**Robot vacuum cleaner for hard floors**

**Who needs it**
- A home-appliance brand that sells through large retail chains, where its place on the shelf is negotiated again each year. Supply must survive a change of component maker.
- The users live in flats with hard floors and thin rugs. They want daily sweeping, vacuuming and damp wiping without moving furniture.

**Volume**
- 60,000 a year.

**Size and mass**
- Body within a 340 mm circle, soft sweeping parts not counted; height up to 60 mm.
- Up to 1.8 kg, empty of dust and water.

**Cleaning**
- At least 300 Pa of suction at work.
- Room for 200 ml of dust and 100 ml of water, emptied and filled without tools.
- Sweeps at least 10 mm beyond the body on each side.

**Driving**
- At least 0.25 m/s on a hard floor.
- Crosses rug and floor edges 6 mm high.
- Senses contact anywhere along its front at no more than 3 N.
- Stops before a stair edge from full speed.

**Power**
- 14.8 V battery, 20 W rated power, 1.5 hours of cleaning.
- Full charge within 6 hours.
- One switch cuts every drive, also during charging.
- Battery to IEC 62133-2.

**Must work with**
- Our adapter: 19 V, 0.6 A, plug 5.5 x 2.1 mm.
- Our dock: two sprung contacts 60 mm apart, which touch the underside 48 mm behind the robot's foremost point.
- Our dock beacon and remote control, infrared at 940 nm.

**Environment and service**
- Indoors, with hair, grit and spilt water.
- The user can clean or change whatever collects hair. A service shop can change the battery with a screwdriver.
- Motors, cells, switches and screws in sizes that more than one maker offers.

**Design reasoning**

**What an edge and a stair demand**

At the 1.8 kg limit a driven wheel carries about 6 N. A 45 mm wheel that meets a 6 mm edge has its axle 15.3 mm behind the contact, so it needs 6 x 0.0153 = 0.09 N m for a moment. Level running needs far less. At 0.3 m/s a loaded robot of 1.7 kg carries 0.08 J into a chair leg. With 3.5 m/s² of braking grip it needs 13 mm to stop, so a stair must be seen earlier than that.

**Battery ahead, box between the wheels, fan behind**

The body is 300 mm wide, 305 long over the bumper and 52 high. The chassis lies 8 mm above the floor; ramped skids and the suction mouth reach down to between 3 and 4 mm. The dirt box fills the height from 10 to 49.4 mm, just under the lid.

The pack lies 65 mm ahead of the axle and the fan 107 behind it. I considered swapping them. The wheels carry about 5 N each and the mop 1.6 N, which leaves some 3 N of the 14.7 N for the caster. With a 190 g pack and a fan of about 65 g, the swap takes nearly 2 N off that. The drives' peak torque lifts another 0.30/0.11 = 2.7 N, and the nose would rise.

**Side brushes and a plain slot**

A main roller lifts more from carpet, and a 340 mm body could house one. Power rules it out. The fan takes 9 W, the wheels 3.2 W and the brushes 1.6 W, 13.8 W in all. A 5 W roller motor would leave 1.2 W of the 20 W for the controller and 14 infrared pairs, too little to count on.

Two three-armed brushes therefore sweep dirt to a 70 x 8 mm slot. They turn 88 mm to each side with a radius of 78, so they reach 16 mm past the body and within about 16 mm of a room corner. Each has a flat 12 V motor and a 31.4:1 train: 0.7 mN m x 31.4 x 0.72 = 0.016 N m, or 0.2 N at the tips. The TPU hubs push onto hexagon shafts and pull off for cleaning.

**From slot to exhaust**

About 4 l/s through the slot gives 7 m/s. The air rises past a silicone flap, drops its dust, and passes an upright foam prefilter and pleated filter. A duct then leads it under the box's rear wall to the fan.

An axial fan of the same diameter and speed would fall well short of 300 Pa. A 50 mm radial impeller at 12,000 rpm has a tip speed of 31 m/s. Half of 1.2 x 31² gives nearly 600 Pa shut off, and I expect 350 Pa at work. Foam gaskets, squeezed from 2 to 1.4 mm, seal the box, and magnets pull it onto them.

**Motors ahead of the axle**

A motor and gearbox in line with each wheel would end about 55 mm from the centreline. In a body of 340 mm they would end at 75, still inside a box that is 80 mm to each side. So each motor lies 42 mm ahead, and a spur train in a swinging arm reaches back to the wheel.

The arm turns about the motor's axis and drops the wheel 12.9 mm over 18 degrees. A spring gives 3.8 N at the wheel. The wheel carries 5 N, so the arm rests on its upper stop in normal running. A switch reports a lifted robot only in the last 4 degrees.

**The last tooth sets the gears**

Three stages of 2.8 and one of 3 give 65.9:1. The motor's 1.2 mN m becomes 0.05 N m at 65 per cent efficiency, and 0.15 N m at the driver's current limit. That covers the 0.09 N m at an edge.

The peak puts 0.15/0.0105 = 14 N on a tooth of the last stage. With module 0.7 and a 3.5 mm face the root sees about 23 MPa. With module 0.5 and the same teeth it would be about 46 MPa, too near the strength of damp nylon. The earlier stages keep module 0.5 and share pinions and compound gears with the brush drives. Acetal runs against nylon in every mesh. The wheel gearcases are glass-filled nylon, and the axle runs in a 7 x 10 x 5 bronze bush.

**Feeling chairs, seeing stairs**

The bumper slides back 4 mm and has 1.5 mm of side play. Two sprung paddles push it out, and their flags cut optical gates. Each spring gives 1.7 N on a 15 mm lever, which comes to about 1.4 N head-on at first touch and 2 N at full travel. Ten infrared pairs look through an infrared-passing polycarbonate window.

Four cliff sensors look down. The front two are 23 mm ahead of the trailing caster roller. After 13 mm of braking, that leaves 10 mm, or 33 ms, to react.

**Water without a pump**

A pump adds a motor, a lead and a driver. Two wicks in the tank's floor feed sponges on the mop plate instead. A duckbill valve admits air only from 4 mbar, above the 3 mbar of water head, so a box lifted level does not drip. Two stainless springs and the plate's weight press the mop with 1.6 N. Even at a friction of 1 that is well under the 2 x 0.05/0.0225 = 4.4 N of rated drive force.

**Moulded for 60,000 a year**

Chassis, shells and box are injection-moulded ABS with walls mostly of 1.5 to 2 mm, drafts of 0.7 degrees and shut-offs of 3 degrees. This volume suits a dedicated mould for each piece, and one moulding can then hold saddles, bosses and ducts. The brush gearcases and the caster fork are acetal, for their plain bearings. Foam, felt and cloth are die-cut, springs are coiled, and the charge contacts are stamped in nickel-plated brass.

**Pack, boards and leads**

Four 18650 cells in series give 14.8 V and 2.2 Ah, bought as a protected pack. The main board lies over it. Each motor has its own lead, and so has each obstacle and cliff board. Plugs that look alike share a pin-out, so a swap damages nothing. The rear leads run through forks outside the wheel wells. The charger holds 0.48 A and feeds the pack's side of the main switch, so the switch cuts all drives on the dock too.

**Built upward from the chassis**

Wheel modules, brush drives, fan, caster and box are built aside. The chassis takes caster and mouth from below, then cliff sensors, fan, brush drives, paddles, wheel modules, obstacle boards and the main and charge boards from above. Box, top shell and rear band follow, and six screws from below close them. The bumper slides on from the front, and its lip locks it. The battery then goes in from below, behind a door with two screws, and brushes and mop are pushed on last.

**Check against the brief**

The model that follows still lacks cliff sensors behind the wheels, wheels that the user can slide off, the adapter's jack, and the bead and lacquer against spilt water. All of these hold up its release, and so do the notches in the bumper's lip, until the buyer gives the height of the dock's contacts. So does the search for second makes of the fan motor and two chips, though that changes no moulding.

- Size: met, 305 mm and 52 mm. Mass: 1.5 kg by estimate, to be weighed.
- Suction: 350 Pa expected, to be tested.
- Dust and water: met, about 240 and 125 ml. The wicks pass 2 ml a minute, so the water lasts only about an hour. To wet the mop for all 1.5 hours, each wick must pass under 0.7 ml a minute instead of 1.
- Sweep: met, 16 mm a side.
- Speed: met, 127 rpm on a 45 mm wheel gives 0.3 m/s.
- Edges of 6 mm: torque suffices, but to climb from a standstill the tyres need a grip of 15.3/16.5 = 0.93, more than plain rubber is sure to give. Their grooves must hook the edge; if they slip in the test, coarser treads or larger wheels are needed. The bumper's lip reaches down to 8 mm, level with the chassis; if it ended at 11.8 mm, steps between the two heights would strike the chassis unfelt. Two notches, 21 mm wide and 3.8 high, let the dock's sprung contacts pass; a narrower thing between those heights can still strike the chassis there unfelt, so contact anywhere along the front is missed. The buyer must say how high the dock's contacts stand, so that the notches can shrink or go. The lip's clearance over edges and dock is to be tested.
- Contact: missed at the lip's two notches; elsewhere about 2 N head-on, and oblique touches are to be tested.
- Stairs: to be tested going forward, missed in reverse. Just after reversing, the caster points forward and the lead shrinks to 7 mm, so the controller must hold the robot to 0.1 m/s for the first 100 mm, in which the caster swings round. Braking then takes 1.4 mm and leaves over 5 mm, or 50 ms, to react. Nothing watches the floor behind the robot. It could back off a stair onto someone, so each wheel needs a cliff sensor behind it, with its own lead. The left one's place beside the main switch, two more sockets on the main board and the leads' way round the wheel wells have to be worked out.
- Run: at a steady 20 W, of which 6.2 W are left for electronics, 14.8 x 2.2/20 = 1.6 hours. Cells of 2 Ah would fall a minute short of 1.5. To be tested with cells at the low end of their capacity.
- Charge: 2.2/0.48 = 4.6 hours, plus the final taper, to be tested.
- Main switch: met, it breaks the only rail that feeds the drives. Dock contacts: met, 60 mm apart and 155.2 - 107 = 48 mm behind the foremost point. Adapter: charging takes 16.8 x 0.48 = 8.1 of its 11.4 W, but the jack for its plug isn't in the model yet, only the opening; it has to be placed on the charge board. Infrared: two receivers on each side look out through the window; their range is to be tested.
- Tool-free emptying and battery change by screwdriver: met.
- Hair: met at the brushes, which pull off, and at the caster roller, which is prised out. Missed at the wheel axles: a collar in each hub keeps hair out, but what gets past it can be reached only by opening the robot. Each wheel must snap onto its axle instead of being screwed, and the well's outer wall and the floor beside it must open from below, so that the user can slide the wheel off; room beside the rear leads has to be worked out.
- Spilt water: to be tested. A 6 mm drain under the box lets it out. Water would also creep through the 0.2 mm joint between the box's well and the chassis floor, so a bead of neutral silicone closes it, also round the air duct. The bead is laid along the outer edge of the well's foot just before the top shell goes on. Beside the wheel wells the foot has only about 0.3 mm of room outside it, and silicone can squeeze inward, so the box is lifted out through the lid until the bead has set. Whoever opens the robot later must cut the bead and lay a new one. The slots for the lid's hinge arms let water drip in right beside the main board, so the boards are lacquered too, with plugs, key switch and infrared parts masked. Neither bead nor lacquer is in the model yet.
- IEC 62133-2: to be shown by the pack's maker.
- Second makers: met for cells, screws, switches and brushed motors; open for the fan motor with its built-in driver: a second make with the same face, shaft and plug must be found. Open too for the charger chip MAX1873T and the wheel drivers DRV8871, each from one maker: the boards must be laid out for a second make as well.

design.py (build123d, millimetres) builds the pieces and their assembly, and ends with product, the parts list, where each made piece names the folder of its shop programs. Its other words: bodies: what moves as one, the first standing still; joins: how the copies of a body hold; joints: a tree, each at 0 in the pose drawn; stops: copies that meet at the end of a range; couples: gears, screws, belts and cables; followers: pushed along until they touch; rolls: how it runs on the floor; springs: their two ends; cables: drawn only; order: each copy with the way it comes from, and how far; show: about six seconds of the product at work; along: threaded on before the wire is fixed; bends: pressed aside as the other moves; limbs: a latch, tab or flap that bends as part of its piece; yearly: how many are made in a year; spec: the ratings, loads, sizes and flows of such a product; drives: what moves each axis. Part 1 of 4:

FILE: design.py
"""The front is toward -x, its left side toward -y; a bearing is an angle from the front."""
from functools import cache
from math import acos, copysign, cos, pi, radians, sin, sqrt, tan

from build123d import *


# ---- Mouldings and their screws
WALL, THIN, RIB, DRAFT, PLAY = 2.0, 1.5, 1.7, 0.7, 0.25
ROOT, RIB_ROOT, SHUT_OFF = 0.8, 0.5, 3  # inside radii at walls and at ribs, and the lean of edges along which the mould's halves meet
SCREW, PILOT, CLEAR, BOSS = 2.6, 2.05, 2.9, 5.6
SMALL_SCREW, SMALL_PILOT, SMALL_CLEAR, SMALL_BOSS = 2.2, 1.7, 2.4, 4.4
KNURL_FIT = 0.02  # knurls stand 0.1 proud of their pins and shafts, and are drawn smooth
PIN_FIT, BUSH_FIT, LEAD_IN = 0.015, 0.04, 0.3  # the interference of the gear pins and the axle bushes
SIDES = (-1, 1)  # left, right

# ---- Body
RADIUS, TOP, UNDERSIDE = 150, 52, 8
FLOOR = UNDERSIDE + WALL
FLAT_R, RIM_R, BAND_FOOT, SEAM = 132, 147.3, 21.3, 23.5  # the bevel runs from the flat underside up to the rim
STEP_X, STEP_Z, HORN_R, HORN_Y = -24, 30, 16, 148  # where the full round of the body gives way to the bumper, and the sweep of that step into the ring
RING_IN, RING_OUT, RING_EDGE, SHOULDER_EDGE = 114.8, 136, 51.8, 49.7
RING_UNDER, DECK, DECK_UNDER = 49.9, 49.4, 47.4
GAP, LID_PLAY = 0.4, 0.7  # between lid and panel, and round the lid
SEAM_MIDDLE, SEAM_END, SEAM_HALF = -64, -68, 91
TONGUE_ROOT, TONGUE_TIP, TONGUE_X, TONGUE_CORNER = (-112, 33), (-76.5, 22.5), -74.5, 7
BUTTON_FRONT, BUTTON_REAR, BUTTON_NOSE, BUTTON_TOP = (-111.3, 14.8), (-91.8, 11.6), -112.8, 51.2
BUTTON_DISH, DISH_D, DISH_DEPTH = -99.5, 11.5, 0.5
RECESS_HALF, RECESS_R, RECESS_FLOOR, RECESS_BEND = 22.5, 128.5, 47, (123.5, 48.3)
RECESS_IN, RECESS_WALL = 109, 1.2  # the finger recess runs on under the lid's edge
LID_UNDER, LID_TAPER = 49.8, 30
TOWER_R, TOWER_BEARINGS = 139.6, (95, 142)
FRONT_TOWER, TOWER_TOP, TOWER_BORE = (-68, 73), 39, 6.3
NOSE_R, LEDGE_R, LEDGE_UNDER, LEDGE_TOP = 134, 141.5, 17.9, 19.9  # the chassis behind the bumper
CHIN_HALF, CHIN_BEVEL = 50, 2  # in the middle it comes forward to its ledge, for the caster and the front cliff sensors
SKID_Y, SKID_FOOT, SKID_X = 19.3, 3.5, (-138, -116, -104, -96.5)  # two skids lift the nose half way up a 7 mm edge
BROW_R, BROW_UNDER, BROW_TOP, BROW_ARC = 145, 44.7, 46.7, 78  # the shell's ledge under the bumper's top

# ---- Bumper
BUMPER_X, BUMPER_END, BUMPER_TRAVEL = -3, -29.5, 4
BUMPER_OUT, BUMPER_IN, BUMPER_EDGE, BUMPER_FOOT = 149.8, 147.4, 137.8, 17.5
WINDOW_FOOT, WINDOW_TOP, WINDOW_END, WINDOW_CORNER, WINDOW_IN = 23.3, 44, -38, 4, 148.4
WINDOW_GATE = 12  # the width of the film gate on its lower edge
LIP_R, LIP_FOOT, LIP_NOTCH = 152.2, UNDERSIDE, 11.8  # it feels every step that the chassis would strike; its two notches end higher
LUG_R, LUG_BEARINGS, LUG_HEIGHT = 145.4, (27, 66), 5.2
RUNNER_R, RUNNER_BEARINGS = BUMPER_EDGE + 0.6, (6, 18, 34, 50)  # the runners lie 3.5 or more on the shell's ledge
STOP_POST, STOP_SIZE, BUMPER_SWAY = (-41, 133), (5, 3), 1.5
BUMPER_HORN_Y = HORN_Y + BUMPER_SWAY  # the sweep of its ends clears the band's by its side play
PADDLE_PIVOT, PADDLE_Z, PADDLE_THICK, PADDLE_BEARING, PADDLE_TIP, PADDLE_POST = (-58.8, 115.4), 22, 3, 55, 2, 4.6
GATE, GATE_FOOT, GATE_LUG = (-61.5, 97), 15.5, 10.5
RETURN_X, RETURN_SEAT, RETURN_PAD, RETURN_D, RETURN_WIRE, RETURN_FREE, RETURN_COILS = -74, 105, 115.2, 4.5, 0.35, 15, 6

# ---- Lid hinge, catch and button
HINGE_X, HINGE_Y, HINGE_Z, HINGE_PIN, HINGE_SPAN, LID_OPEN = -77, 56, 45.5, 3, 10, 95
NECK_IN, NECK_OUT, NECK_WIDTH, NECK_FOOT, SPOKE, SPOKE_ANGLE = 14.2, 17.6, 12, -52, 3, -83.4
PANEL_SCREWS, PANEL_SEAT = ((-78, 73), (-72, 33)), 45
MAGNET_AT, MAGNET_D, MAGNET_H, MAGNET_FACE, MAGNET_SEAT = (92, 50), 5, 2, 47.2, 46.2  # 1 apart, two pairs hold the lid with 4 N
MAGNET_BORE = MAGNET_D + 0.15
BUTTON_X, BUTTON_SCREW, BUTTON_SEAT, FLEXURE_UNDER, FLEXURE_TOP, KEY_HEIGHT = -101.5, (-126, 7), 45.8, 44, 45.2, 5

# ---- Gears: module 0.5, shared by the wheel and brush drives, and 0.7 in the wheels' last stage
MODULE, LAST_MODULE, SHIFT, BACKLASH = 0.5, 0.7, 0.2, 0.1
PINION_TEETH, IDLER_TEETH, WHEEL_TEETH, BRUSH_TEETH = 10, 28, 30, 40
GEAR_FACE, PINION_FACE, BRUSH_FACE, LAST_FACE, END_PLAY, THRUST_PLAY, GEAR_PIN = 2.3, 3.3, 3, 3.5, 0.3, 0.1, 1.5
PIN_SEAT, PIN_BOSS = GEAR_PIN + 0.1, 3.5  # the pins are pressed into the cases, and the lids slip over them
WHEEL_PIN_FEET, WHEEL_PIN, BRUSH_PIN_FOOT, BRUSH_PIN, LID_LIP = (0.7, 0.7, 2.4), 14, 20.1, 12, 1.2
GEAR_STEP = GEAR_FACE + END_PLAY
CENTRES = MODULE * (PINION_TEETH + IDLER_TEETH) / 2
JOURNAL, STUB, GATE_RELIEF = 7, 3.6, (2.2, 0.6)  # the output gears are gated on their stubs' ends, and the vestige turns in a relief
MOTOR_D, MOTOR_BOSS, MOTOR_HOLES, SHAFT, SHAFT_FLAT = 24.4, 6.4, 17, 2, 1.6  # the 370 and 300 motor faces

# ---- Wheel module: x along the arm from the motor, z outward from the motor's face
WHEEL_D, WHEEL_WIDTH, TRACK, AXLE_X, HUB_D, TREADS, TYRE_KEYS, TYRE_STRETCH = 45, 14, 217, 4, 38, 24, 8, 0.8
HUB_RIDGE = (HUB_D + 1, 2)  # diameter and width; it keeps the tyre from creeping either way
ARM = 3 * CENTRES + LAST_MODULE * (PINION_TEETH + WHEEL_TEETH) / 2
ARM_TILT, ARM_DROP, MODULE_Y = 5, 18, 84.5
PIVOT_X, PIVOT_Z = AXLE_X - ARM * cos(radians(ARM_TILT)), WHEEL_D / 2 + ARM * sin(radians(ARM_TILT))
CASE_FLOOR, CASE_RIM, CASE_TOP, CASE_HEAD, CASE_WAIST, CASE_END, FIRST_PLANE = 1.8, 14, 15.8, 13, 10.2, 13.3, 2.4
CASE_SCREWS = [(u, s * v) for u, v in ((14.2, 10.2), (33, 10.4)) for s in SIDES]
COLLAR, TRUNNION, TAIL, TAIL_WIDTH, SADDLE = 27.4, 6, 17.5, 2.8, 2.5
SADDLE_IN, SADDLE_OUT = MODULE_Y - END_PLAY, MODULE_Y + CASE_TOP + END_PLAY  # the faces between which a module swings
WHEEL_FACE = TRACK / 2 - WHEEL_WIDTH / 2 - MODULE_Y
BUSH_D, BUSH_LENGTH, BUSH_BOSS, AXLE_SHOULDER, AXLE_END, AXLE_FLATS = 10, 5, 13, 19.8, 27, 5
WHEEL_MOTOR, ENCODER_Z, DISC_Z, ENCODER_BORE, MOTOR_TAB = 30.8, -33.3, -36.6, 4, 2.2
WELL_FRONT, WELL_REAR, WELL_IN, WELL_STEP, WELL_OUT, WELL_WALL = -23.5, 28, 84, 102.7, 117.2, 1.8  # the well's inner faces
COVER_RIM, COVER_UNDER, COVER_TOP, COVER_SEAT, COVER_SCREWS = 40.6, 45.7, 47.2, 28, ((-45.5, 109), (35.5, 91))
CROWN_WINDOW, CROWN_CORNER = (AXLE_X - 10, AXLE_X + 10, WELL_STEP - 3, WELL_OUT - 1), 1.5  # in the cover's roof, over the tyre; the shell's deck closes it
SPRING_X, SPRING_Y, SPRING_FOOT, SPRING_D, SPRING_WIRE, SPRING_FREE, SPRING_COILS = -12.5, 92, 34.6, 8, 0.55, 22.5, 4  # 3.8 N at a wheel that carries 5
SPRING_SEAT = (SPRING_X - PIVOT_X) * cos(radians(ARM_TILT)) - (SPRING_FOOT - PIVOT_Z) * sin(radians(ARM_TILT))
# The drop switch hangs over the arm's tail, which meets its plunger only in the last 4 of 18 degrees
TAIL_TOP = PIVOT_Z + TAIL * sin(radians(ARM_TILT + ARM_DROP)) + TAIL_WIDTH / 2
DROP_SWITCH, DROP_SIZE, DROP_PROUD, DROP_TRAVEL, DROP_STROKE = (PIVOT_X - TAIL * cos(radians(ARM_TILT + ARM_DROP)), 95), (5.8, 12.8, 6.5), 1.7, 1.5, 1.2
DROP_SEAT = TAIL_TOP - DROP_STROKE + DROP_PROUD + DROP_SIZE[2]

# ---- Side brushes; their gearbox has x from the motor to the brush
BRUSH, BRUSH_R, BRUSH_ARM, BRUSH_TURN = (-85, 88), 78, 28, {-1: -111, 1: 157}
BRUSH_HUB, ARM_WIDTH, ARM_HEIGHT, TUFT_D, TUFT_ROOT, TUFT_Z, TUFT_DROOP, TUFT_FAN = 15, 6.4, 4.6, 3.2, 14, 6, 3.8, 5
BRUSH_REACH, BRUSH_BOX_ANGLE, BRUSH_BOX_R = 2 * CENTRES + MODULE * (PINION_TEETH + BRUSH_TEETH) / 2, 71, 12.6
BRUSH_BOX_FOOT, BRUSH_PLANE, BRUSH_RIM, BRUSH_MOTOR = 20.2, 22, 31.4, 12.5
BRUSH_EARS, BRUSH_LID_SCREWS = ((9, 15.4), (9, -15.4), (-16.5, 0)), ((24, 11.4), (24, -11.4))
DOME_TOP, FELT_TOP, HEXAGON, HEXAGON_END = 14, 15.7, 5, 6.5

# ---- Caster
CASTER_X, CASTER_WELL, CASTER_ROOF, CASTER_BOSS, TRAIL = -115.5, 35.6, 22.8, 35, 8
ROLLER_D, ROLLER_WIDTH, FORK_UNDER, FORK_CHEEK, STEM, STEM_GROOVE, STEM_HEAD = 18, 9, 18.8, 2, 4, 3.2, 6.4
ROLLER_PIN, ROLLER_PIN_LENGTH, FORK_BARB = 2, 12, 0.5

# ---- Battery, boards and sensors
PACK, PACK_X, BAY_ROOF = (69, 75, 19), -60.8, 30  # four 18650 cells side by side
BAY = (PACK_X - 35.2, PACK_X + 35.2, 38.3)
DOOR_SCREWS, NICHE = ((-44, -45), (-77.6, 45)), (-82.5, -55.5, -47.3, -34)  # the niche leaves room for a finger and thumb at the pack's plug
BATTERY_PLUG, PLUG_WINDOW, XH_SIZE = (-69, -41.8), (11.5, 7.5), (9.9, 5.75, 9.8)  # a JST XH header hangs from the main board through the bay's roof
GUIDES, GUIDE_SLOT, GUIDE_FOOT, GUIDE_TOP, TIE_Z = (-10, 24), (120.5, 125.5), 28.4, 37, -26
BOARD_Z, BOARD_THICK, SMALL_BOARD = 34.4, 1.6, 1.2
BOARD_FRONT, BOARD_REAR, BOARD_HALF, BOARD_NOTCH = -121, -25, 45, (-110.5, 5.5)
BOARD_SCREWS = [(x, s * 41.5) for x in (-86, -33) for s in SIDES]
BOARD_POSTS = [(-109, s * 8) for s in SIDES]
CONTACT, CONTACT_SIZE, CONTACT_THICK, CONTACT_TAB, CONTACT_BEND, CONTACT_FOLD = (-107, 30), (14, 18), 0.4, 6, 0.4, 3
CONTACT_GAP = CONTACT_SIZE[1] / 2 - CONTACT_THICK - CONTACT_BEND - CONTACT_FOLD  # from the middle to a folded tab's end
CONTACT_TIP = WALL - CONTACT_BEND + pi / 2 * (CONTACT_BEND + CONTACT_THICK / 2) + CONTACT_FOLD  # its height before folding
CLIFF_PLACES = ((133.6, 13), (125.5, 72))  # radius and bearing; the front pair looks 23 ahead of the roller
CLIFF_TOP, CLIFF_SCREW, CLIFF_SIZE, CLIFF_PITCH = 17, 12, (8.6, 15), 6.4
EYES_BEARING, EYES_Z, EYES_IN, EYES_OUT, EYES_ARC, EYES_SCREW = 40, 35.5, 128.5, 143, 36.5, (137.6, 8)
EYES_ANGLES, EYES_PITCH, EYES_REST, EYES_LEAD, RECEIVER = (-32, -16, 0, 16, 32), 6.4, 68, 8, (138, 24)  # the receivers stand 16 and 64 degrees to each side
JACK_BEARING, CHARGE_Z, CHARGE_SIZE, CHARGE_SCREW, JACK_Z, JACK_HOLE = 152, 24, (102, 143.5, 17), (132, 13), 31.6, 13
# Connectors on the main board, most of them JST ZH: ways, x, y and turn; those of the sides stand on both sides
SIDE_SOCKETS = {"wheel": (5, -42.5, 41.5, 0), "drop": (3, -62, 35, 90), "gate": (3, -62, 26.5, 90), "side cliff": (4, -62, 16.5, 90), "brush": (2, -87.5, 33.5, 90), "front cliff": (4, -117, 19.5, 90), "eyes": (10, -106.5, 41, 0)}
SOCKETS = {f"{side} {name}": (n, x, s * y, turn) for side, s in (("left", -1), ("right", 1)) for name, (n, x, y, turn) in SIDE_SOCKETS.items()}
SOCKETS |= {"contacts": (2, -117, -30, 90), "charger": (6, -45, 28, 90), "fan": (4, -45, -28, 90)}
# Leads whose plugs are alike have the same pin-out: the charger's has six ways, and those of fan and contacts are of another series, Molex PicoBlade
CHARGER_WAYS, FINE_PLUGS, FINE_PITCH = SOCKETS["charger"][0], {"fan": "Fan plug", "contacts": "Contact plug"}, 1.25
SOCKET_PITCH, SOCKET_HEIGHT, CHARGE_SOCKET, WIRE_PADS = 1.5, 5.6, 105.5, {"encoder": -8.5, "cliff": 12.5, "eyes": 131.5}
SWITCH_PLUG, PH_SIZE = (-54, -40.5), (5.9, 7.6, 4.8)  # the main switch's thick cores come in from the side, to a JST PH header
ROCKER, ROCKER_Z, ROCKER_CUT = (54, -101), 13.5, (19, 12.7)  # the panel cut-out of a 21 x 15 rocker

# ---- Box, air path and mop
BOX_FRONT, BOX_REAR, BOX_HALF, BOX_CORNER, BOX_UNDER, BOX_RIM, BOX_PLAY, BOX_LEAD = -21, 74.8, 80, 8, 11.4, 43.5, 0.7, 1.2
PARTITION, ROOM_CORNER, TUNNEL_X, TUNNEL_HALF, TUNNEL_TOP = 38.8, 1.6, 38.3, 24.5, 22
HATCH_FRONT, HATCH_REAR, HATCH_HALF, HATCH_CORNER, HATCH_RIM = -19, 22.4, 75.7, 6, 47.9  # the collar in which the dust lid seals
SEAL_TAPE, SEAL_GAP, DUST_SKIRT, DUST_LID = 1.5, 1, 3, 1.4  # the foam bands of dust lid and filter are squeezed by a third
CATCH_HALF, CATCH_THICK, CATCH_FOOT, CATCH_LEDGE, BARB_HALF, BARB, BARB_PLAY = 8, 1.3, 34.5, 38, 3, 0.6, 0.25  # a catch at each end of the dust lid
WELD_RIDGE, WELD_INSET, WELD_BASE = 0.4, 0.35, 0.55  # the energy director on the box's rim: its height, its place beside each room, and its width
SLOT, CHIMNEY_TOP, FLAP_PEG, FLAP_THICK, FLAP_OPEN, PEG = (-7, 1, 35), 30, (5.5, 22), 0.3, 60, 2  # 4 l/s rises through the slot at 7 m/s
PORT, FILTER_X, FILTER_SIZE, FILTER_CORNER, PREFILTER = (43, 53, 19), 33.8, (81, 27, 13), 2, 3  # the filter stands upright, with its back at FILTER_X
FRAME_HALF, FRAME_REAR, FRAME_LAP, CEMENT = 43.2, 35.2, 4, 0.05  # its frame hangs from the tank's lid
GASKET, GASKET_WIDTH = 2, 3  # the gaskets are soft foam, squeezed by 30 per cent with 3 N in all
HANDLE_X, HANDLE_Z, HANDLE_HALF, HANDLE_REACH, HANDLE_WIDTH, HANDLE_THICK, HANDLE_LUG = 27, 47.2, 35, 29, 5, 3.6, 2.5  # over the empty box's centre of mass; water leans it on its stop
HANDLE_GRIP, HANDLE_LIP, SCOOP, SCOOP_DEPTH = 6.5, 1, (35.8, 51.7, 17), 6.5  # a fingertip goes into the scoop and under the lip
BOX_MAGNET, BOX_MAGNET_TOP = (HANDLE_X, 62), BOX_UNDER - 0.1  # two pairs, in line with the handle, pull the box onto its gaskets with 9 N
FILLER, FILLER_D, AIR_VALVE, AIR_VALVE_D, AIR_VALVE_LENGTH, DRAIN, DRAIN_D = (58, 56), 10, (58, -56), 4, 6, (14, 0), 6
NOZZLE, NOZZLE_D, NOZZLE_FOOT, WICK_D, WICK_LENGTH, SPONGE_D, SPONGE_LENGTH = (56, 50), 5.6, 10.4, 3, 4, 6, 9.4
FAN_X, IMPELLER_D, BLADES, FAN_EYE, FAN_MOTOR = 111.3, 50, 7, 24, 12
VOLUTE, VOLUTE_R, OUTLET_WIDTH, OUTLET_END = (109.3, 2), 30, 23, 139.6
OUTLET_X = VOLUTE[0] - VOLUTE_R
DUCT_X, DUCT_HALF, DUCT_TOP, SCROLL_FLOOR, SCROLL_RIM = 41, 20, 19, 20.6, 32
FAN_EARS, FAN_POST_ANGLES, OUTLET_POST = ((113.3, -35), (113.3, 39)), (55, -55, 135), -100
VENTS, VENT_WIDTH, VENT_PITCH, VENT_IN, VENT_OUT = 6, 2.4, 4, 122.5, 137.5
MOUTH, MOUTH_SCREW, MOUTH_FOOT, STRIP_X, STRIP_FOOT = (-16, 6, 50), (1.5, 44), 3.6, 4.5, 0.2
MOP_X, MOP_R, MOP_HALF, MOP_THICK, HOOK_TAPE = 30, 120, 84, 2, 1  # the mop's pile is drawn as the floor flattens it
MOP_PLATE, MOP_BEVEL, MOP_DROP, MOP_RISE, MOP_TAB = 2.2, 1.6, 0.5, 3, (140, 12)  # the plate floats, and follows the floor
MOP_SPRING, MOP_SPRING_SEAT, MOP_SPRING_D, MOP_SPRING_WIRE, MOP_SPRING_FREE, MOP_SPRING_COILS = (84, 38), 16, 5, 0.3, 16, 5  # with its weight, 1.6 N on the floor
MOP_CLIP, MOP_CLIP_HALF, MOP_LEDGE, MOP_PEG, MOP_PEG_D, MOP_SLEEVE = (88, 56), 3, 12.4, (84, 70), 4, 14.5
TAPE_SIZE, TAPES = (16, 75), ((41, -40.5), (41, 40.5), (102, 0))  # two hold the mop's leading edge

# ---- Places
OVER = Rot(180, 0, 0)


def polar(r, bearing, centre=0):
    return centre - r * cos(radians(bearing)), r * sin(radians(bearing))


def both(*points):
    """The points on the left side, then on the right."""
    return [(x, s * y) for s in SIDES for x, y in points]


def facing(bearing, r=0):
    """x points outward on that bearing."""
    return Rot(0, 0, 180 - bearing) * Pos(r, 0)


def spot(place, x=0, y=0, z=0):
    return tuple((place * Pos(x, y, z)).position)


BAND_SCREWS = both(*[polar(TOWER_R, b) for b in TOWER_BEARINGS])
LIP_SCREWS = both(*[polar(LUG_R, b, BUMPER_X) for b in LUG_BEARINGS])
FAN_POSTS = [(VOLUTE[0] + (VOLUTE_R + 2.6) * cos(radians(a)), VOLUTE[1] + (VOLUTE_R + 2.6) * sin(radians(a))) for a in FAN_POST_ANGLES] + [(OUTLET_X - 2.6, OUTLET_POST)]
MODULES = {s: Pos(PIVOT_X, s * MODULE_Y, PIVOT_Z) * Rot(0, ARM_TILT, 0) * Rot(-90 * s, 0, 0) for s in SIDES}
BRUSH_BOXES = {s: Pos(BRUSH[0], s * BRUSH[1]) * Rot(0, 0, s * BRUSH_BOX_ANGLE) * Pos(-BRUSH_REACH, 0) for s in SIDES}
BRUSHES = {s: Pos(BRUSH[0], s * BRUSH[1]) * Rot(0, 0, BRUSH_TURN[s]) for s in SIDES}
CLIFFS = [facing(s * b, r) * Rot(0, 0, 90 + 90 * s) for s in SIDES for r, b in CLIFF_PLACES]
EYES = {s: facing(s * EYES_BEARING) for s in SIDES}
EYES_HOLES = [(EYES_SCREW[0] * cos(radians(EYES_SCREW[1])), s * EYES_SCREW[0] * sin(radians(EYES_SCREW[1]))) for s in SIDES]
CHARGER = facing(JACK_BEARING)
PADDLES = {s: Pos(PADDLE_PIVOT[0], s * PADDLE_PIVOT[1], PADDLE_Z) * Rot(90 - 90 * s, 0, 0) for s in SIDES}
GATES = {s: Pos(GATE[0], s * GATE[1], GATE_FOOT) * Rot(0, 0, 90 - 90 * s) for s in SIDES}


# ---- Sketches and features
def oblong(x0, x1, y0, y1=None, r=0):
    """A rectangle between those edges; with one y, to both sides of the middle."""
    y0, y1 = (-y0, y0) if y1 is None else (y0, y1)
    with BuildSketch() as sketch:
        with Locations(((x0 + x1) / 2, (y0 + y1) / 2)):
            RectangleRounded(abs(x1 - x0), abs(y1 - y0), r) if r else Rectangle(abs(x1 - x0), abs(y1 - y0))
    return sketch.sketch


def centred(length, width, r=0):
    return oblong(-length / 2, length / 2, width / 2, r=r)


def disc(d, x=0, y=0):
    with BuildSketch() as sketch:
        with Locations((x, y)):
            Circle(d / 2)
    return sketch.sketch


def stadium(a, b, width):
    with BuildSketch() as sketch:
        SlotCenterPoint(((a[0] + b[0]) / 2, (a[1] + b[1]) / 2), b, width)
    return sketch.sketch


def outline(*points, plane=Plane.XY):
    """A closed outline; a point of four numbers is an arc through the first two to the last two, and a third number rounds that corner."""
    plain = [p[:2] if len(p) == 3 else p for p in points]
    pairs = zip(plain, [*plain[1:], plain[0]])
    face = Face(Wire([Edge.make_three_point_arc(a[-2:], b[:2], b[2:]) if len(b) == 4 else Edge.make_line(a[-2:], b) for a, b in pairs]))
    for *corner, r in (p for p in points if len(p) == 3):
        face = face.fillet_2d(r, face.vertices().sort_by_distance(corner)[:1])
    return Sketch([plane * (face if face.normal_at().Z > 0 else -face)])


def grown(sketch, by):
    with BuildSketch() as bigger:
        add(sketch)
        offset(amount=by)
    return bigger.sketch


def softened(sketch, r):
    """With its outside corners rounded."""
    return grown(grown(sketch, -r), r)


def turned(*points, arc=360):
    """The outline (r, z) turned about z; a part of a turn is centred on +x."""
    return Solid.revolve(outline(*points, plane=Plane.XZ).face(), arc, Axis.Z).rotate(Axis.Z, -arc / 2 if arc < 360 else -90)


def prism(sketch, z0, z1, draft=DRAFT):
    """The sketch drawn from z0 to z1, up or down, narrowing by the draft as it goes."""
    solids = []
    for face in sketch.faces():
        solid = Solid.extrude(face.moved(Pos(0, 0, z0)), (0, 0, z1 - z0))
        walls = [f for f in solid.faces() if f.bounding_box().size.Z > abs(z1 - z0) / 2]
        solids.append(solid.draft(walls, Plane((0, 0, z0), z_dir=(0, 0, z1 - z0)), draft) if draft else solid)
    return solids[0] if len(solids) == 1 else Part(solids)


def level_edges(shape, z):
    return [edge for edge in shape.edges() if all(abs((edge @ t).Z - z) < 0.001 for t in (0, 0.3, 0.6))]


def roots(shape, z, way):
    """The edges at which walls leave the floor at z, that way along z."""
    return [edge for edge in level_edges(shape, z) if shape.is_inside(edge @ 0.5 + Vector(0, 0, 0.04 * way), 0.02)]


def rooted(wall, z, r):
    """The wall with a fillet round its foot, which stands at z."""
    way = copysign(1, wall.center().Z - z)
    floor = prism(centred(4 * RADIUS, 4 * RADIUS), z, z - way, 0)
    whole = wall.fuse(floor).solid()
    return whole.fillet(r, roots(whole, z, way)).cut(floor).solid()


def rounded(room, z, r):
    """The room with the edges of its floor, which lies at z, rounded."""
    return room.fillet(r, level_edges(room, z))


def pad(sketch, z0, z1, draft=DRAFT, root=0):
    """With a root, the wider end runs into its floor on that radius."""
    add([rooted(solid, z1 if draft < 0 else z0, root) if root else solid for solid in prism(sketch, z0, z1, draft).solids()])


def pocket(sketch, z0, z1, draft=DRAFT, root=0):
    add([rounded(solid, z0 if draft < 0 else z1, root) if root else solid for solid in prism(sketch, z0, z1, draft).solids()], mode=Mode.SUBTRACT)


def hole(d, z0, z1):
    pocket(disc(d), z0, z1, 0)


def bore(d, mouth, end, lead=LEAD_IN):
    """A hole with a lead-in at its mouth."""
    add(turned((0, mouth), (d / 2 + lead, mouth), (d / 2, mouth + copysign(lead, end - mouth)), (d / 2, end), (0, end)), mode=Mode.SUBTRACT)


def lead_in(d, mouth, way):
    """Bevels the mouth of a socket that is d across its corners, and goes in that way along z."""
    add(turned((0, mouth), (d / 2 + LEAD_IN, mouth), (d / 2 + LEAD_IN - 1.2, mouth + 1.2 * way), (0, mouth + 1.2 * way)), mode=Mode.SUBTRACT)


def sideways(points, y0, y1):
    """The outline (x, z) drawn from y0 to y1."""
    return Solid.extrude(outline(*points, plane=Plane.XZ.offset(-y0)).face(), (0, y1 - y0, 0))


def crosswise(d, length, x, z):
    """A cylinder along y."""
    return Solid.make_cylinder(d / 2, length, Plane((x, -length / 2, z), z_dir=(0, 1, 0)))


def pilot(d, mouth, end):
    """The hole for a thread-forming screw, with its lead-in."""
    lead = 0.3 if end > mouth else -0.3
    add(turned((0, mouth), (d / 2 + 0.25, mouth), (d / 2, mouth + lead), (d / 2 - 0.01 * abs(end - mouth), end), (0, end)), mode=Mode.SUBTRACT)


def chassis_bosses(places, top, small=False, foot=UNDERSIDE):
    """Screw bosses on the chassis; tall ones are cored from below."""
    d, core, depth = (SMALL_BOSS, SMALL_PILOT, 7.5) if small else (BOSS, PILOT, 7.5)
    with Locations(*places):
        pad(disc(d), top, foot + 1, -DRAFT)
        pilot(core, top, max(top - depth, foot + 1.2))
        if top - depth > foot + 4:
            pocket(disc(d - 2.4), foot, top - depth - 1.2)


def countersink(d, clear, face, way):
    """For the head of a countersunk screw that goes in that way along z."""
    add(turned((0, face), (d, face), (d, face + 0.1 * way), (clear / 2, face + (0.1 + d - clear / 2) * way), (clear / 2, face + WALL * way), (0, face + WALL * way)), mode=Mode.SUBTRACT)


def gear_outline(teeth, module=MODULE):
    """Involute teeth at 20 degrees, with fully rounded roots. A pinion has a tooth on +x, a wheel a gap."""
    shift, first = (SHIFT, 0) if teeth == PINION_TEETH else (-SHIFT, 0.5)
    pitch, pressure = module * teeth / 2, radians(20)
    base, tip, root = pitch * cos(pressure), pitch + module * (1 + shift), pitch - module * (1.25 - shift)
    involute = lambda r: tan(acos(base / r)) - acos(base / r)
    half = lambda r: (module * (pi / 2 + 2 * shift * tan(pressure)) - BACKLASH / 2) / (2 * pitch) + involute(pitch) - involute(r)
    middle, points = (base + tip) / 2, []
    for k in range(teeth):
        on = lambda r, a: (r * cos(2 * pi * (k + first) / teeth + a), r * sin(2 * pi * (k + first) / teeth + a))
        at = lambda r, s: on(r, s * half(r))
        points += [(*on(root, -pi / teeth), *at(base, -1)), (*at(middle, -1), *at(tip, -1)), at(tip, 1), (*at(middle, 1), *at(base, 1))]
    return outline(*points)


def flatted_shaft(more=0):
    return disc(SHAFT + more) & oblong(-SHAFT, SHAFT_FLAT - SHAFT / 2 + more / 2, SHAFT)


def hexagon(across):
    with BuildSketch() as sketch:
        RegularPolygon(across / 2, 6, major_radius=False)
    return sketch.sketch


# ---- Chassis
def ahead_of(x, z0, z1, draft=DRAFT):
    return prism(oblong(-200, x, 200), z0, z1, draft)


def chin(inset=0):
    r, floor, bevel = LEDGE_R - inset, UNDERSIDE + inset, CHIN_BEVEL - 0.6 * inset
    section = turned((FLAT_R - 15, floor), (r - bevel, floor), (r - 0.1, floor + bevel), (r, LEDGE_UNDER), (r, LEDGE_TOP), (FLAT_R - 15, LEDGE_TOP))
    return section & prism(oblong(-200, 0, CHIN_HALF - inset), LEDGE_TOP, UNDERSIDE)


@cache
def chassis_skin():
    with BuildPart() as skin:
        add(turned((0, UNDERSIDE), (FLAT_R, UNDERSIDE), (RIM_R, BAND_FOOT), (RIM_R, SEAM), (0, SEAM)))
        nose = turned((NOSE_R - 0.2, 0), (160, 0), (160, 30), (0, 30), (0, LEDGE_TOP), (LEDGE_R, LEDGE_TOP), (LEDGE_R, LEDGE_UNDER), (NOSE_R + 0.1, LEDGE_UNDER, ROOT))
        add(nose & ahead_of(STEP_X, SEAM, 0, -DRAFT), mode=Mode.SUBTRACT)
        add(chin())
    return skin.part


def bay_outline(more=0):
    x0, x1, y0, y1 = NICHE
    return oblong(BAY[0] - more, BAY[1] + more, BAY[2] + more, r=1.5 + more) + oblong(x0 - more, x1 + more, y0 - more, y1, 1.5 + more)


def door_ears(more=0):
    return [oblong(x - 5 - more, x + 5 + more, y - copysign(12, y), y + copysign(5 + more, y), 2 + more) for x, y in DOOR_SCREWS]


def wheel_well(s, more=0):
    """It is open ahead, where the gearcase's head fills it."""
    inner, rear = s * (WELL_IN - more), WELL_REAR + more
    return oblong(PIVOT_X + 5, rear, inner, s * (WELL_STEP + more)) + oblong(WELL_FRONT - more, rear, inner, s * (WELL_OUT + more), 1.2 + more)


def well_wall(s, thick):
    return wheel_well(s, thick) - wheel_well(s) - oblong(PIVOT_X, PIVOT_X + COLLAR / 2 + 0.6, 0, s * MODULE_Y)


def outlet(more=0):
    """From the fan's scroll to the left rear of the rim."""
    return oblong(OUTLET_X - more, OUTLET_X + OUTLET_WIDTH + more, -RADIUS, VOLUTE[1]) & disc(2 * (OUTLET_END + more))


def exhaust():
    """Where the outlet turns down to the slots."""
    return outlet() - disc(2 * (VENT_IN - 1))


def make_chassis(drilled=True):
    with BuildPart() as chassis:
        add(chassis_skin())
        room = turned((0, FLOOR), (FLAT_R - 0.7, FLOOR, THIN), (RIM_R - WALL, BAND_FOOT + 0.9, THIN), (RIM_R - WALL, SEAM), (0, SEAM))
        nose = turned((NOSE_R - WALL - 0.1, FLOOR, ROOT), (FLAT_R - 10, FLOOR), (FLAT_R - 10, 0), (160, 0), (160, 30), (NOSE_R - WALL + 0.2, 30))
        add([room - (nose & ahead_of(STEP_X + WALL, SEAM, 0, -DRAFT)), chin(WALL)], mode=Mode.SUBTRACT)
        # Front wall, which carries the obstacle boards, and the slots for the bumper's stop posts, whose sloped ends centre it
        add(facing(0) * turned((LEDGE_R - WALL, LEDGE_TOP), (LEDGE_R, LEDGE_TOP), (LEDGE_R - 0.25, EYES_Z), (LEDGE_R - WALL + 0.25, EYES_Z), arc=106) & ahead_of(-88, LEDGE_TOP, EYES_Z))
        with Locations(*[facing(s * 74.5) for s in SIDES]):
            add(turned((LEDGE_R - 1, LEDGE_UNDER), (LEDGE_R + 3, LEDGE_UNDER), (LEDGE_R + 3, LEDGE_TOP), (LEDGE_R - 1, LEDGE_TOP), arc=9))
        long, wide = STOP_SIZE[0] / 2, STOP_SIZE[1] / 2 + 0.2
        slot = [(-long, wide), (BUMPER_SWAY - long, wide + BUMPER_SWAY), (long + BUMPER_TRAVEL, wide + BUMPER_SWAY)]
        with Locations(*both(STOP_POST)):
            pocket(outline(*slot, *[(x, -y) for x, y in slot[::-1]]), LEDGE_UNDER, LEDGE_TOP, 0)
        chassis_bosses([spot(EYES[s], *at)[:2] for s in SIDES for at in EYES_HOLES], EYES_Z, True, LEDGE_UNDER)
        with Locations(*both(polar(EYES_SCREW[0], EYES_REST))):
            pad(disc(2.4), EYES_Z, LEDGE_TOP, -DRAFT)
        # Towers for the six shell screws
        tub = turned((0, UNDERSIDE + 1), (FLAT_R - 0.3, UNDERSIDE + 1), (RIM_R - 1, BAND_FOOT + 0.5), (RIM_R - 1, TOP), (0, TOP))
        add([(Pos(at) * prism(disc(TOWER_BORE + 2.4), TOWER_TOP, UNDERSIDE, -DRAFT)) & tub for at in BAND_SCREWS + both(FRONT_TOWER)])
        with Locations(*BAND_SCREWS, *both(FRONT_TOWER)):
            pocket(disc(TOWER_BORE), UNDERSIDE, TOWER_TOP - 1.8)
            hole(CLEAR, TOWER_TOP - 1.8, TOWER_TOP)
        # Battery bay, with recesses for the door's ears; the main board stands over it
        pad(bay_outline(RIB), FLOOR, BAY_ROOF + 1.6, root=ROOT)
        for ear in door_ears(RIB):
            pad(ear, FLOOR, FLOOR + RIB, 0)
        chassis_bosses(BOARD_SCREWS, BOARD_Z)
        pocket(bay_outline(), UNDERSIDE, BAY_ROOF, root=ROOT)
        for ear in door_ears():
            pocket(ear, UNDERSIDE, FLOOR, 0)
        with Locations(BATTERY_PLUG):
            pocket(centred(*PLUG_WINDOW, 0.6), BAY_ROOF, BAY_ROOF + 1.6, 0)
        with Locations(*DOOR_SCREWS):
            pad(disc(BOSS), FLOOR + 1, FLOOR + 8)
            pilot(PILOT, FLOOR, FLOOR + 6.8)
        # Caster well, with a greased bore for the stem, and the skids beside it
        with Locations((CASTER_X, 0)):
            pad(disc(CASTER_WELL + 2 * RIB), FLOOR, CASTER_ROOF + WALL, root=ROOT)
            pad(disc(STEM + 4), CASTER_ROOF + WALL, CASTER_BOSS, root=ROOT)
            pocket(disc(CASTER_WELL), UNDERSIDE, CASTER_ROOF, root=ROOT)
            bore(STEM + 0.2, CASTER_ROOF, CASTER_BOSS)
        ramp = sideways(list(zip(SKID_X, (UNDERSIDE, SKID_FOOT, SKID_FOOT, UNDERSIDE))), -CHIN_HALF, CHIN_HALF)
        add([prism(oblong(-RADIUS, 0, s * SKID_Y - 0.9, s * SKID_Y + 0.9), UNDERSIDE, 0) & ramp for s in SIDES])
        with Locations(*BOARD_POSTS):
            pad(disc(3), CASTER_ROOF + WALL, BOARD_Z)
        # Charge contacts and cliff sensors
        with Locations(*both(*[(CONTACT[0], CONTACT[1] + s * (CONTACT_SIZE[1] / 2 - 0.4)) for s in SIDES])):
            pocket(centred(CONTACT_TAB + 0.3, 1.6), UNDERSIDE, FLOOR, 0)
        with Locations(*CLIFFS):
            pocket(centred(CLIFF_SIZE[0] + 0.2, CLIFF_SIZE[1] + 0.2), UNDERSIDE, FLOOR, 0)
        chassis_bosses([spot(c, 0, CLIFF_SCREW)[:2] for c in CLIFFS], CLIFF_TOP - THIN, True)
        # Brush recesses and the bosses of the brush drives
        with Locations(*both(BRUSH)):
            pad(disc(BRUSH_HUB + 8.6), FLOOR - 1, DOME_TOP, 15)
            pocket(disc(BRUSH_HUB + 4), UNDERSIDE, DOME_TOP - WALL, 20)
            hole(JOURNAL + 1.5, DOME_TOP - WALL, DOME_TOP)
        chassis_bosses([spot(BRUSH_BOXES[s], *ear)[:2] for s in SIDES for ear in BRUSH_EARS], BRUSH_BOX_FOOT, True)
        # Paddle posts, the gates' bosses and guides, and the cradles of the return springs, with ramps that load them
        seat = PADDLE_Z - PADDLE_THICK / 2
        with Locations(*both(PADDLE_PIVOT)):
            pad(disc(PADDLE_POST + 2.4), seat, FLOOR - 1, -DRAFT)
            pad(disc(PADDLE_POST), seat, seat + PADDLE_THICK + END_PLAY)
            pilot(SMALL_PILOT, seat + PADDLE_THICK + END_PLAY, seat - 3.5)
            pocket(disc(3.6), UNDERSIDE, seat - 4.7)
        chassis_bosses(both((GATE[0], GATE[1] - GATE_LUG)), GATE_FOOT, True)
        for s in SIDES:
            pad(oblong(GATE[0] - 3, GATE[0] + 2, s * (GATE[1] - 1), s * (GATE[1] + 0.5)), FLOOR, GATE_FOOT)
            for k in SIDES:
                pad(oblong(GATE[0] + 3.1 * k, GATE[0] + 4.6 * k, s * (GATE[1] - 6), s * (GATE[1] - 2)), GATE_FOOT + 2, FLOOR, -DRAFT)
            pad(oblong(RETURN_X - 4, RETURN_X + 4, s * (RETURN_SEAT - 1.6), s * RETURN_SEAT), PADDLE_Z + 3, FLOOR, -DRAFT)
            slope = outline((s * RETURN_SEAT, FLOOR), (s * RETURN_SEAT, PADDLE_Z + 3), (s * (RETURN_SEAT - 5), PADDLE_Z + 10), (s * (RETURN_SEAT - 6), PADDLE_Z + 10), (s * (RETURN_SEAT - 6), FLOOR), plane=Plane.YZ.offset(RETURN_X - 3))
            add(prism(oblong(RETURN_X - 0.95, RETURN_X + 0.95, s * (RETURN_SEAT - 5.8), s * (RETURN_SEAT - 0.1)), FLOOR, PADDLE_Z + 10) & Solid.extrude(slope.face(), (6, 0, 0)))
            pad(oblong(RETURN_X - 4, RETURN_X + 4, s * (RETURN_SEAT + 2.5), s * (RETURN_SEAT + 4)), PADDLE_Z + 2, FLOOR, -DRAFT)
            pocket(oblong(RETURN_X - RETURN_D / 2 - 0.2, RETURN_X + RETURN_D / 2 + 0.2, s * (RETURN_SEAT + 1.5), s * (RETURN_PAD + 0.5)), PADDLE_Z - RETURN_D / 2 - 0.1, PADDLE_Z + 2, -DRAFT)
        # Wheel wells, which the covers close above, with the saddles and a sill under each gearcase's head
        for s in SIDES:
            pad(well_wall(s, WELL_WALL), FLOOR, COVER_RIM, root=RIB_ROOT)
            pocket(wheel_well(s), UNDERSIDE, FLOOR + RIB_ROOT, 0)
            pad(oblong(PIVOT_X - 10.5, PIVOT_X + 15.5, s * (SADDLE_IN - SADDLE), s * SADDLE_IN), FLOOR, PIVOT_Z - 8)
            pad(oblong(PIVOT_X - 5.5, PIVOT_X + 5.7, s * SADDLE_OUT, s * (SADDLE_OUT + SADDLE + 0.4)), FLOOR, PIVOT_Z)
            pad(oblong(PIVOT_X - 0.8, PIVOT_X + 0.8, s * (MODULE_Y + CASE_FLOOR + 0.5), s * (SADDLE_OUT + 1)), FLOOR, PIVOT_Z - CASE_HEAD - 0.5, 0)
            add(module_seats(s), mode=Mode.SUBTRACT)
        chassis_bosses(both(*COVER_SCREWS), COVER_SEAT)
        # Forks that hold the rear leads along the wells
        for x, s in both(*[(x, 1) for x in GUIDES]):
            pad(oblong(x - 0.6, x + 0.6, s * (WELL_OUT + 1), s * (GUIDE_SLOT[1] + 2)), GUIDE_TOP, FLOOR, -DRAFT, RIB_ROOT)
            pocket(oblong(x - 2, x + 2, s * GUIDE_SLOT[0], s * GUIDE_SLOT[1]), GUIDE_FOOT, GUIDE_TOP, -DRAFT)
        # Suction slot, the drain and the magnets under the box, air duct, fan bosses, and the exhaust's shaft and slots
        pocket(oblong(*SLOT, r=2), UNDERSIDE, FLOOR, 0)
        if drilled:
            pocket(disc(DRAIN_D, *DRAIN), UNDERSIDE, FLOOR, 0)
        with Locations(*both(MOUTH_SCREW)):
            countersink(SMALL_SCREW, SMALL_CLEAR, FLOOR, -1)
        with Locations(*both(BOX_MAGNET)):
            pad(disc(MAGNET_D + 3), FLOOR, BOX_MAGNET_TOP)
            hole(MAGNET_BORE, BOX_MAGNET_TOP - MAGNET_H, BOX_MAGNET_TOP)
        duct = lambda more: oblong(DUCT_X - more, VOLUTE[0], DUCT_HALF + more) + disc(2 * (DUCT_HALF + more), VOLUTE[0])
        pad(duct(RIB) - duct(0), FLOOR, DUCT_TOP, root=ROOT)
        chassis_bosses(FAN_EARS, DUCT_TOP)
        shaft = oblong(OUTLET_X - RIB, OUTLET_X + OUTLET_WIDTH + RIB, -RADIUS, 0) - disc(2 * (VENT_IN - 1 - RIB))
        add(rooted(prism(shaft - exhaust(), DUCT_TOP, FLOOR, -DRAFT), FLOOR, ROOT) & tub)
        for k in range(VENTS):
            x = OUTLET_X + OUTLET_WIDTH / 2 + VENT_PITCH * (k - (VENTS - 1) / 2)
            pocket(oblong(x - VENT_WIDTH / 2, x + VENT_WIDTH / 2, -RADIUS, 0) & (disc(2 * VENT_OUT) - disc(2 * VENT_IN)), DUCT_TOP - 3, UNDERSIDE)
        # Cups for the mop's springs, holes for its sponges, sleeves for its pegs, and ledges for its clips
        with Locations(*both(MOP_SPRING)):
            pad(disc(MOP_SPRING_D + 4), FLOOR, MOP_SPRING_SEAT + THIN, root=RIB_ROOT)
            pocket(disc(MOP_SPRING_D + 1), UNDERSIDE, MOP_SPRING_SEAT)
            pocket(disc(MOP_SPRING_D + 2.6), UNDERSIDE, UNDERSIDE + 1, 45)
        with Locations(*both(NOZZLE)):
            bore(SPONGE_D + 6, UNDERSIDE, FLOOR, 0.5)
        with Locations(*both(MOP_PEG)):
            pad(disc(MOP_PEG_D + 3.6), FLOOR, MOP_SLEEVE)
            bore(MOP_PEG_D + 0.4, UNDERSIDE, MOP_SLEEVE, 0.8)
        for x, y in both(MOP_CLIP):
            half = MOP_CLIP_HALF + 0.4
            pad(oblong(x - half, x + half, y + copysign(1.6, y), y + copysign(3.3, y)), MOP_LEDGE, FLOOR, 0)
            pocket(oblong(x - half, x + half, y - 1.6, y + 1.6), UNDERSIDE, FLOOR, 0)
        # Recess of the main switch, and the charge board's bosses
        with Locations(ROCKER):
            pad(centred(ROCKER_CUT[0] + 8.4, ROCKER_CUT[1] + 8.4, 3), FLOOR, ROCKER_Z + THIN, root=ROOT)
            pocket(centred(ROCKER_CUT[0] + 5, ROCKER_CUT[1] + 5, 1.5), UNDERSIDE, ROCKER_Z, root=ROOT)
            pocket(centred(*ROCKER_CUT), ROCKER_Z, ROCKER_Z + THIN, 0)
        chassis_bosses([spot(CHARGER, CHARGE_SCREW[0], s * CHARGE_SCREW[1])[:2] for s in SIDES], CHARGE_Z)
    return chassis.part


def module_seats(s):
    """The two bores in which a wheel module swings."""
    return [Pos(0, s * (MODULE_Y - 2)) * crosswise(COLLAR + PLAY, 4, PIVOT_X, PIVOT_Z), Pos(0, s * (MODULE_Y + CASE_TOP + 2)) * crosswise(TRUNNION + PLAY, 5, PIVOT_X, PIVOT_Z)]


def make_battery_door():
    with BuildPart() as door:
        pad(bay_outline(-PLAY) + door_ears(-PLAY), UNDERSIDE, FLOOR)
        with Locations(*DOOR_SCREWS):
            countersink(SCREW, CLEAR, UNDERSIDE, 1)
    return door.part


def make_battery_pad():
    with BuildPart() as foam:
        pad(centred(40, 50, 3), 0, 1.5, 0)
    return foam.part


def make_charge_contact(folded=True):
    """A pad with two tabs, which are pushed up through the chassis and folded over."""
    t, half, bend = CONTACT_THICK, CONTACT_SIZE[1] / 2, CONTACT_BEND
    high = WALL + 2 * t if folded else 20
    with BuildPart() as contact:
        with BuildSketch(Plane.YZ):
            with Locations((0, high / 2 - t)):
                RectangleRounded(2 * half, high, bend + t)
                RectangleRounded(2 * (half - t), high - 2 * t, bend, mode=Mode.SUBTRACT)
            add(oblong(-CONTACT_GAP, CONTACT_GAP, 1, high) if folded else oblong(-half, half, CONTACT_TIP, high), mode=Mode.SUBTRACT)
        extrude(amount=CONTACT_TAB / 2, both=True)
        pad(centred(CONTACT_SIZE[0], 2 * (half - 1.4), 1), -t, 0, 0)
    return contact.part


# ---- Top shell and what it carries
def shoulder(r):
    """Height of the cone on which the rear band lies."""
    return DECK - 0.13 * (r - RING_OUT)


def step_plan(x, y=HORN_Y):
    """All that lies ahead of a step at x, whose ends sweep forward from y into the ring."""
    tip, inner, bow = x - HORN_R, y - HORN_R, HORN_R * (1 - sqrt(0.5))
    return outline((-200, -200), (x, -200), (x, -y), (x - bow, -inner - bow, tip, -inner), (tip, inner), (x - bow, inner + bow, x, y), (x, 200), (-200, 200))


def before_step(x, z0, draft=-DRAFT, y=HORN_Y):
    return prism(step_plan(x, y), z0, 100, draft)


def step_x(z):
    """The ends of band and skirt lean forward as they rise."""
    return STEP_X - (z - STEP_Z) * tan(radians(SHUT_OFF))


def before_band(z0, z1):
    return Solid.extrude(step_plan(step_x(z0), HORN_Y - GAP).face().moved(Pos(0, 0, z0)), (step_x(z1) - step_x(z0), 0, z1 - z0))


def tongue():
    (x0, y0), (x1, y1) = TONGUE_ROOT, TONGUE_TIP
    with BuildSketch() as sketch:
        add(outline((-130, -y0), (x0, -y0), (x1, -y1), (TONGUE_X, 0, x1, y1), (x0, y0), (-130, y0)))
        fillet(sketch.vertices().sort_by(Axis.X)[-2:], TONGUE_CORNER)
    return sketch.sketch


@cache
def field():
    """What the silver ring and its tongue leave for lid and panel."""
    with BuildSketch() as sketch:
        add(disc(2 * RING_IN).rotate(Axis.Z, 180))
        add(tongue(), mode=Mode.SUBTRACT)
        fillet(sketch.vertices().sort_by(Axis.X)[:2], 3.5)
    return sketch.sketch


def behind_seam(shift):
    reach = 1.3
    x = SEAM_MIDDLE + (SEAM_END - SEAM_MIDDLE) * reach**2 + shift
    return outline((130, -SEAM_HALF * reach), (130, SEAM_HALF * reach), (x, SEAM_HALF * reach), (SEAM_MIDDLE + shift, 0, x, -SEAM_HALF * reach))

def button_outline(inset=0):
    (x0, y0), (x1, y1) = BUTTON_FRONT, BUTTON_REAR
    x0, y0, x1, y1 = x0 + inset, y0 - 1.2 * inset, x1 - inset, y1 - 0.9 * inset
    with BuildSketch() as sketch:
        add(outline((x1, -y1), (x1, y1), (x0, y0), (BUTTON_NOSE + inset, 0, x0, -y0)))
        fillet(sketch.vertices(), 0.8)
    return sketch.sketch


def box_outline(more=0):
    return oblong(BOX_FRONT - more, BOX_REAR + more, BOX_HALF + more, r=BOX_CORNER + more)


def well():
    return prism(box_outline(BOX_PLAY), DECK, FLOOR)


def well_notch():
    """The air duct passes under the well's rear wall."""
    return prism(oblong(BOX_REAR - 3, BOX_REAR + 6, TUNNEL_HALF), FLOOR, SCROLL_FLOOR + 0.4, SHUT_OFF)


def hinge_seats():
    return [Pos(at) * prism(centred(HINGE_PIN + PLAY, 2 * HINGE_SPAN + 0.6), HINGE_Z - HINGE_PIN / 2 - 0.1, DECK, -DRAFT) for at in both((HINGE_X, HINGE_Y))]


def neck_slots():
    return [Pos(at) * prism(oblong(-4.5, NECK_FOOT - HINGE_X + 1, NECK_WIDTH / 2 + PLAY), DECK, 40, -SHUT_OFF) for at in both((HINGE_X, HINGE_Y))]


def finger_recess(more=0):
    floor, (r, z) = RECESS_FLOOR - more, RECESS_BEND
    section = turned((RECESS_IN - more / 2, floor), (RING_IN + 2, floor), (r + more / 2, z - more, RECESS_R + 1.4 * more, TOP), (RECESS_IN - 3 - 1.4 * more, TOP), arc=40)
    return section & prism(oblong(0, 200, RECESS_HALF + 0.3 + 1.4 * more), TOP, floor, 20)


def shell_step():
    return sideways([(-200, 0), (step_x(0), 0), (step_x(BROW_UNDER), BROW_UNDER), (step_x(BROW_UNDER) + 0.1, TOP + 1), (-200, TOP + 1)], -200, 200)


def jack_notch():
    return CHARGER * prism(oblong(RIM_R - 5, RIM_R + 2, JACK_HOLE / 2 + 1.2), SEAM - 1, JACK_Z + JACK_HOLE / 2 + 0.5, SHUT_OFF)


def make_top_shell():
    wall_r, skirt_r = RING_OUT - WALL, RIM_R - 0.4
    with BuildPart() as shell:
        add(turned((0, SEAM), (RIM_R, SEAM), (skirt_r, shoulder(skirt_r), ROOT + WALL / 2), (RING_OUT, DECK), (RING_OUT, RING_EDGE), (RING_IN + 1, TOP), (0, TOP)))
        hem = DECK_UNDER + 0.2
        add(turned((0, 20), (160, 20), (160, 60), (RING_OUT, 60), (RING_OUT, hem), (0, hem)) & shell_step(), mode=Mode.SUBTRACT)
        room = turned((0, SEAM), (RIM_R - WALL, SEAM), (skirt_r - WALL, shoulder(skirt_r) - 1.8, ROOT), (RING_OUT, hem - 0.2), (RING_OUT - 0.01, hem), (wall_r, hem), (wall_r, RING_UNDER - 0.3, ROOT), (RING_IN + 3, RING_UNDER), (0, RING_UNDER))
        step = turned((RING_OUT + 0.5, SEAM), (160, SEAM), (160, 60), (RING_OUT + 0.05, 60)) & ahead_of(step_x(SEAM) + THIN, SEAM, 60, -DRAFT)
        add(room - step, mode=Mode.SUBTRACT)
        add(facing(0) * turned((wall_r + 0.1, BROW_UNDER), (BROW_R, BROW_UNDER), (BROW_R, BROW_TOP - 0.8), (BROW_R - 0.8, BROW_TOP), (RING_OUT + 0.4, BROW_TOP, RIB_ROOT), (RING_OUT, hem + 0.5), (wall_r, hem), arc=2 * BROW_ARC))
        horns = turned((wall_r + 0.5, BROW_UNDER), (skirt_r - 1.5, BROW_UNDER), (skirt_r - 1.6, shoulder(skirt_r) + 0.1), (wall_r + 0.6, DECK))
        add((horns & ahead_of(STEP_X, SEAM, 60, 0)).cut(before_step(step_x(BROW_UNDER), BROW_UNDER)))
        # The deck under lid and panel, and the finger recess behind the lid
        pad(grown(field(), WALL), DECK_UNDER, RING_UNDER + 0.5, 0)
        add(finger_recess(RECESS_WALL) & prism(disc(2 * RADIUS), 0, RING_UNDER + 0.5, 0))
        pocket(field(), DECK, TOP, 0)
        add(finger_recess(), mode=Mode.SUBTRACT)
        with Locations(*both((MAGNET_AT[0] + 10, MAGNET_AT[1] - 15), (0, RING_IN - 8))):
            pad(disc(5), DECK, LID_UNDER, 0)
        # The well for the box
        pad(box_outline(BOX_PLAY + 1.6), DECK_UNDER, FLOOR + 0.2, root=RIB_ROOT)
        add([well(), well_notch(), jack_notch()], mode=Mode.SUBTRACT)
        pocket(box_outline(BOX_PLAY + BOX_LEAD), DECK, DECK - BOX_LEAD - 0.2, 45)
        # Hinge saddles
        with Locations(*both((HINGE_X, HINGE_Y))):
            pad(centred(HINGE_PIN + 3.4, 2 * HINGE_SPAN + 3.4), DECK_UNDER, HINGE_Z - HINGE_PIN / 2 - 1.5)
        add(neck_slots() + hinge_seats(), mode=Mode.SUBTRACT)
        # Cups for the panel's screws and the magnets
        with Locations(*both(*PANEL_SCREWS)):
            pad(disc(SMALL_BOSS + 3.4), DECK_UNDER, PANEL_SEAT - THIN)
            pocket(disc(SMALL_BOSS + 0.5), DECK, PANEL_SEAT)
            hole(SMALL_CLEAR, PANEL_SEAT - THIN, PANEL_SEAT)
        with Locations(*both(MAGNET_AT)):
            pad(disc(MAGNET_D + 6.4), DECK_UNDER, MAGNET_SEAT - THIN)
            pad(disc(MAGNET_D + 3), MAGNET_SEAT - THIN, MAGNET_SEAT - MAGNET_H - 1.2)
            pocket(disc(MAGNET_D + 3.4), DECK, MAGNET_SEAT)
            hole(MAGNET_BORE, MAGNET_SEAT - MAGNET_H, MAGNET_SEAT)
        # Button opening, and the bosses for the button and the front screws
        pocket(button_outline(), RING_UNDER, TOP, 0)
        with Locations(*both(BUTTON_SCREW)):
            pad(disc(SMALL_BOSS), RING_UNDER + 0.2, BUTTON_SEAT)
            pilot(SMALL_PILOT, BUTTON_SEAT, TOP - 1)
        with Locations(*both(FRONT_TOWER)):
            pad(disc(BOSS), DECK_UNDER, TOWER_TOP)
            pilot(PILOT, TOWER_TOP, DECK_UNDER)
        with Locations(*BAND_SCREWS):
            hole(BOSS + 0.6, TOWER_TOP, DECK + 0.2)
    return shell.part


def jack_opening(length):
    return Solid.make_cone(JACK_HOLE / 2, JACK_HOLE / 2 + 0.02 * length, length, Plane((RIM_R - 0.5, 0, JACK_Z), z_dir=(1, 0, 0)))


def make_rear_band():
    """The jack's opening looks along x."""
    edge, inner, body = RING_OUT + 0.3, RIM_R + 0.1, CHARGER.inverse()
    with BuildPart() as band:
        with Locations(body):
            add(turned((edge, RING_EDGE), (143.5, 51.3, RADIUS - 0.5, SHOULDER_EDGE), (RADIUS, BAND_FOOT), (inner + 0.5, BAND_FOOT), (inner, shoulder(inner), ROOT), (edge, shoulder(edge)), arc=220))
            add(before_band(0, TOP + 1), mode=Mode.SUBTRACT)
        with Locations(*[body * Pos(at) for at in BAND_SCREWS]):
            pad(disc(BOSS), DECK + 0.3, TOWER_TOP)
            pilot(PILOT, TOWER_TOP, TOWER_TOP + 9.8)
        add(jack_opening(4), mode=Mode.SUBTRACT)
    return band.part


def make_front_panel():
    with BuildPart() as panel:
        pad(grown(field(), -PLAY) - behind_seam(-GAP / 2), DECK, TOP)
        with Locations(*both(*PANEL_SCREWS)):
            pad(disc(SMALL_BOSS), DECK, PANEL_SEAT)
            pilot(SMALL_PILOT, PANEL_SEAT, TOP - 1.4)
        # Pads that keep the hinge pins in their saddles
        with Locations(*both(*[(HINGE_X, HINGE_Y + s * (HINGE_SPAN - 1.5)) for s in SIDES])):
            pad(centred(HINGE_PIN - 0.2, 1.6), DECK, HINGE_Z + HINGE_PIN / 2 + 0.15)
    return panel.part


def make_lid():
    with BuildPart() as lid:
        top = disc(2 * (RING_IN - LID_PLAY)).rotate(Axis.Z, 180) & behind_seam(GAP / 2)
        pad(top, TOP, TOP - 0.4, 0)
        pad(top, TOP - 0.4, LID_UNDER, LID_TAPER)
        with Locations(*both(MAGNET_AT)):
            pad(disc(MAGNET_D + 2.6), LID_UNDER, MAGNET_FACE)
            hole(MAGNET_BORE, MAGNET_FACE, MAGNET_FACE + MAGNET_H)
        # Sockets that locate the hinge arms for welding
        with Locations(*both((NECK_FOOT - 3, HINGE_Y))):
            hole(2.1, LID_UNDER, LID_UNDER + 0.9)
    return lid.part
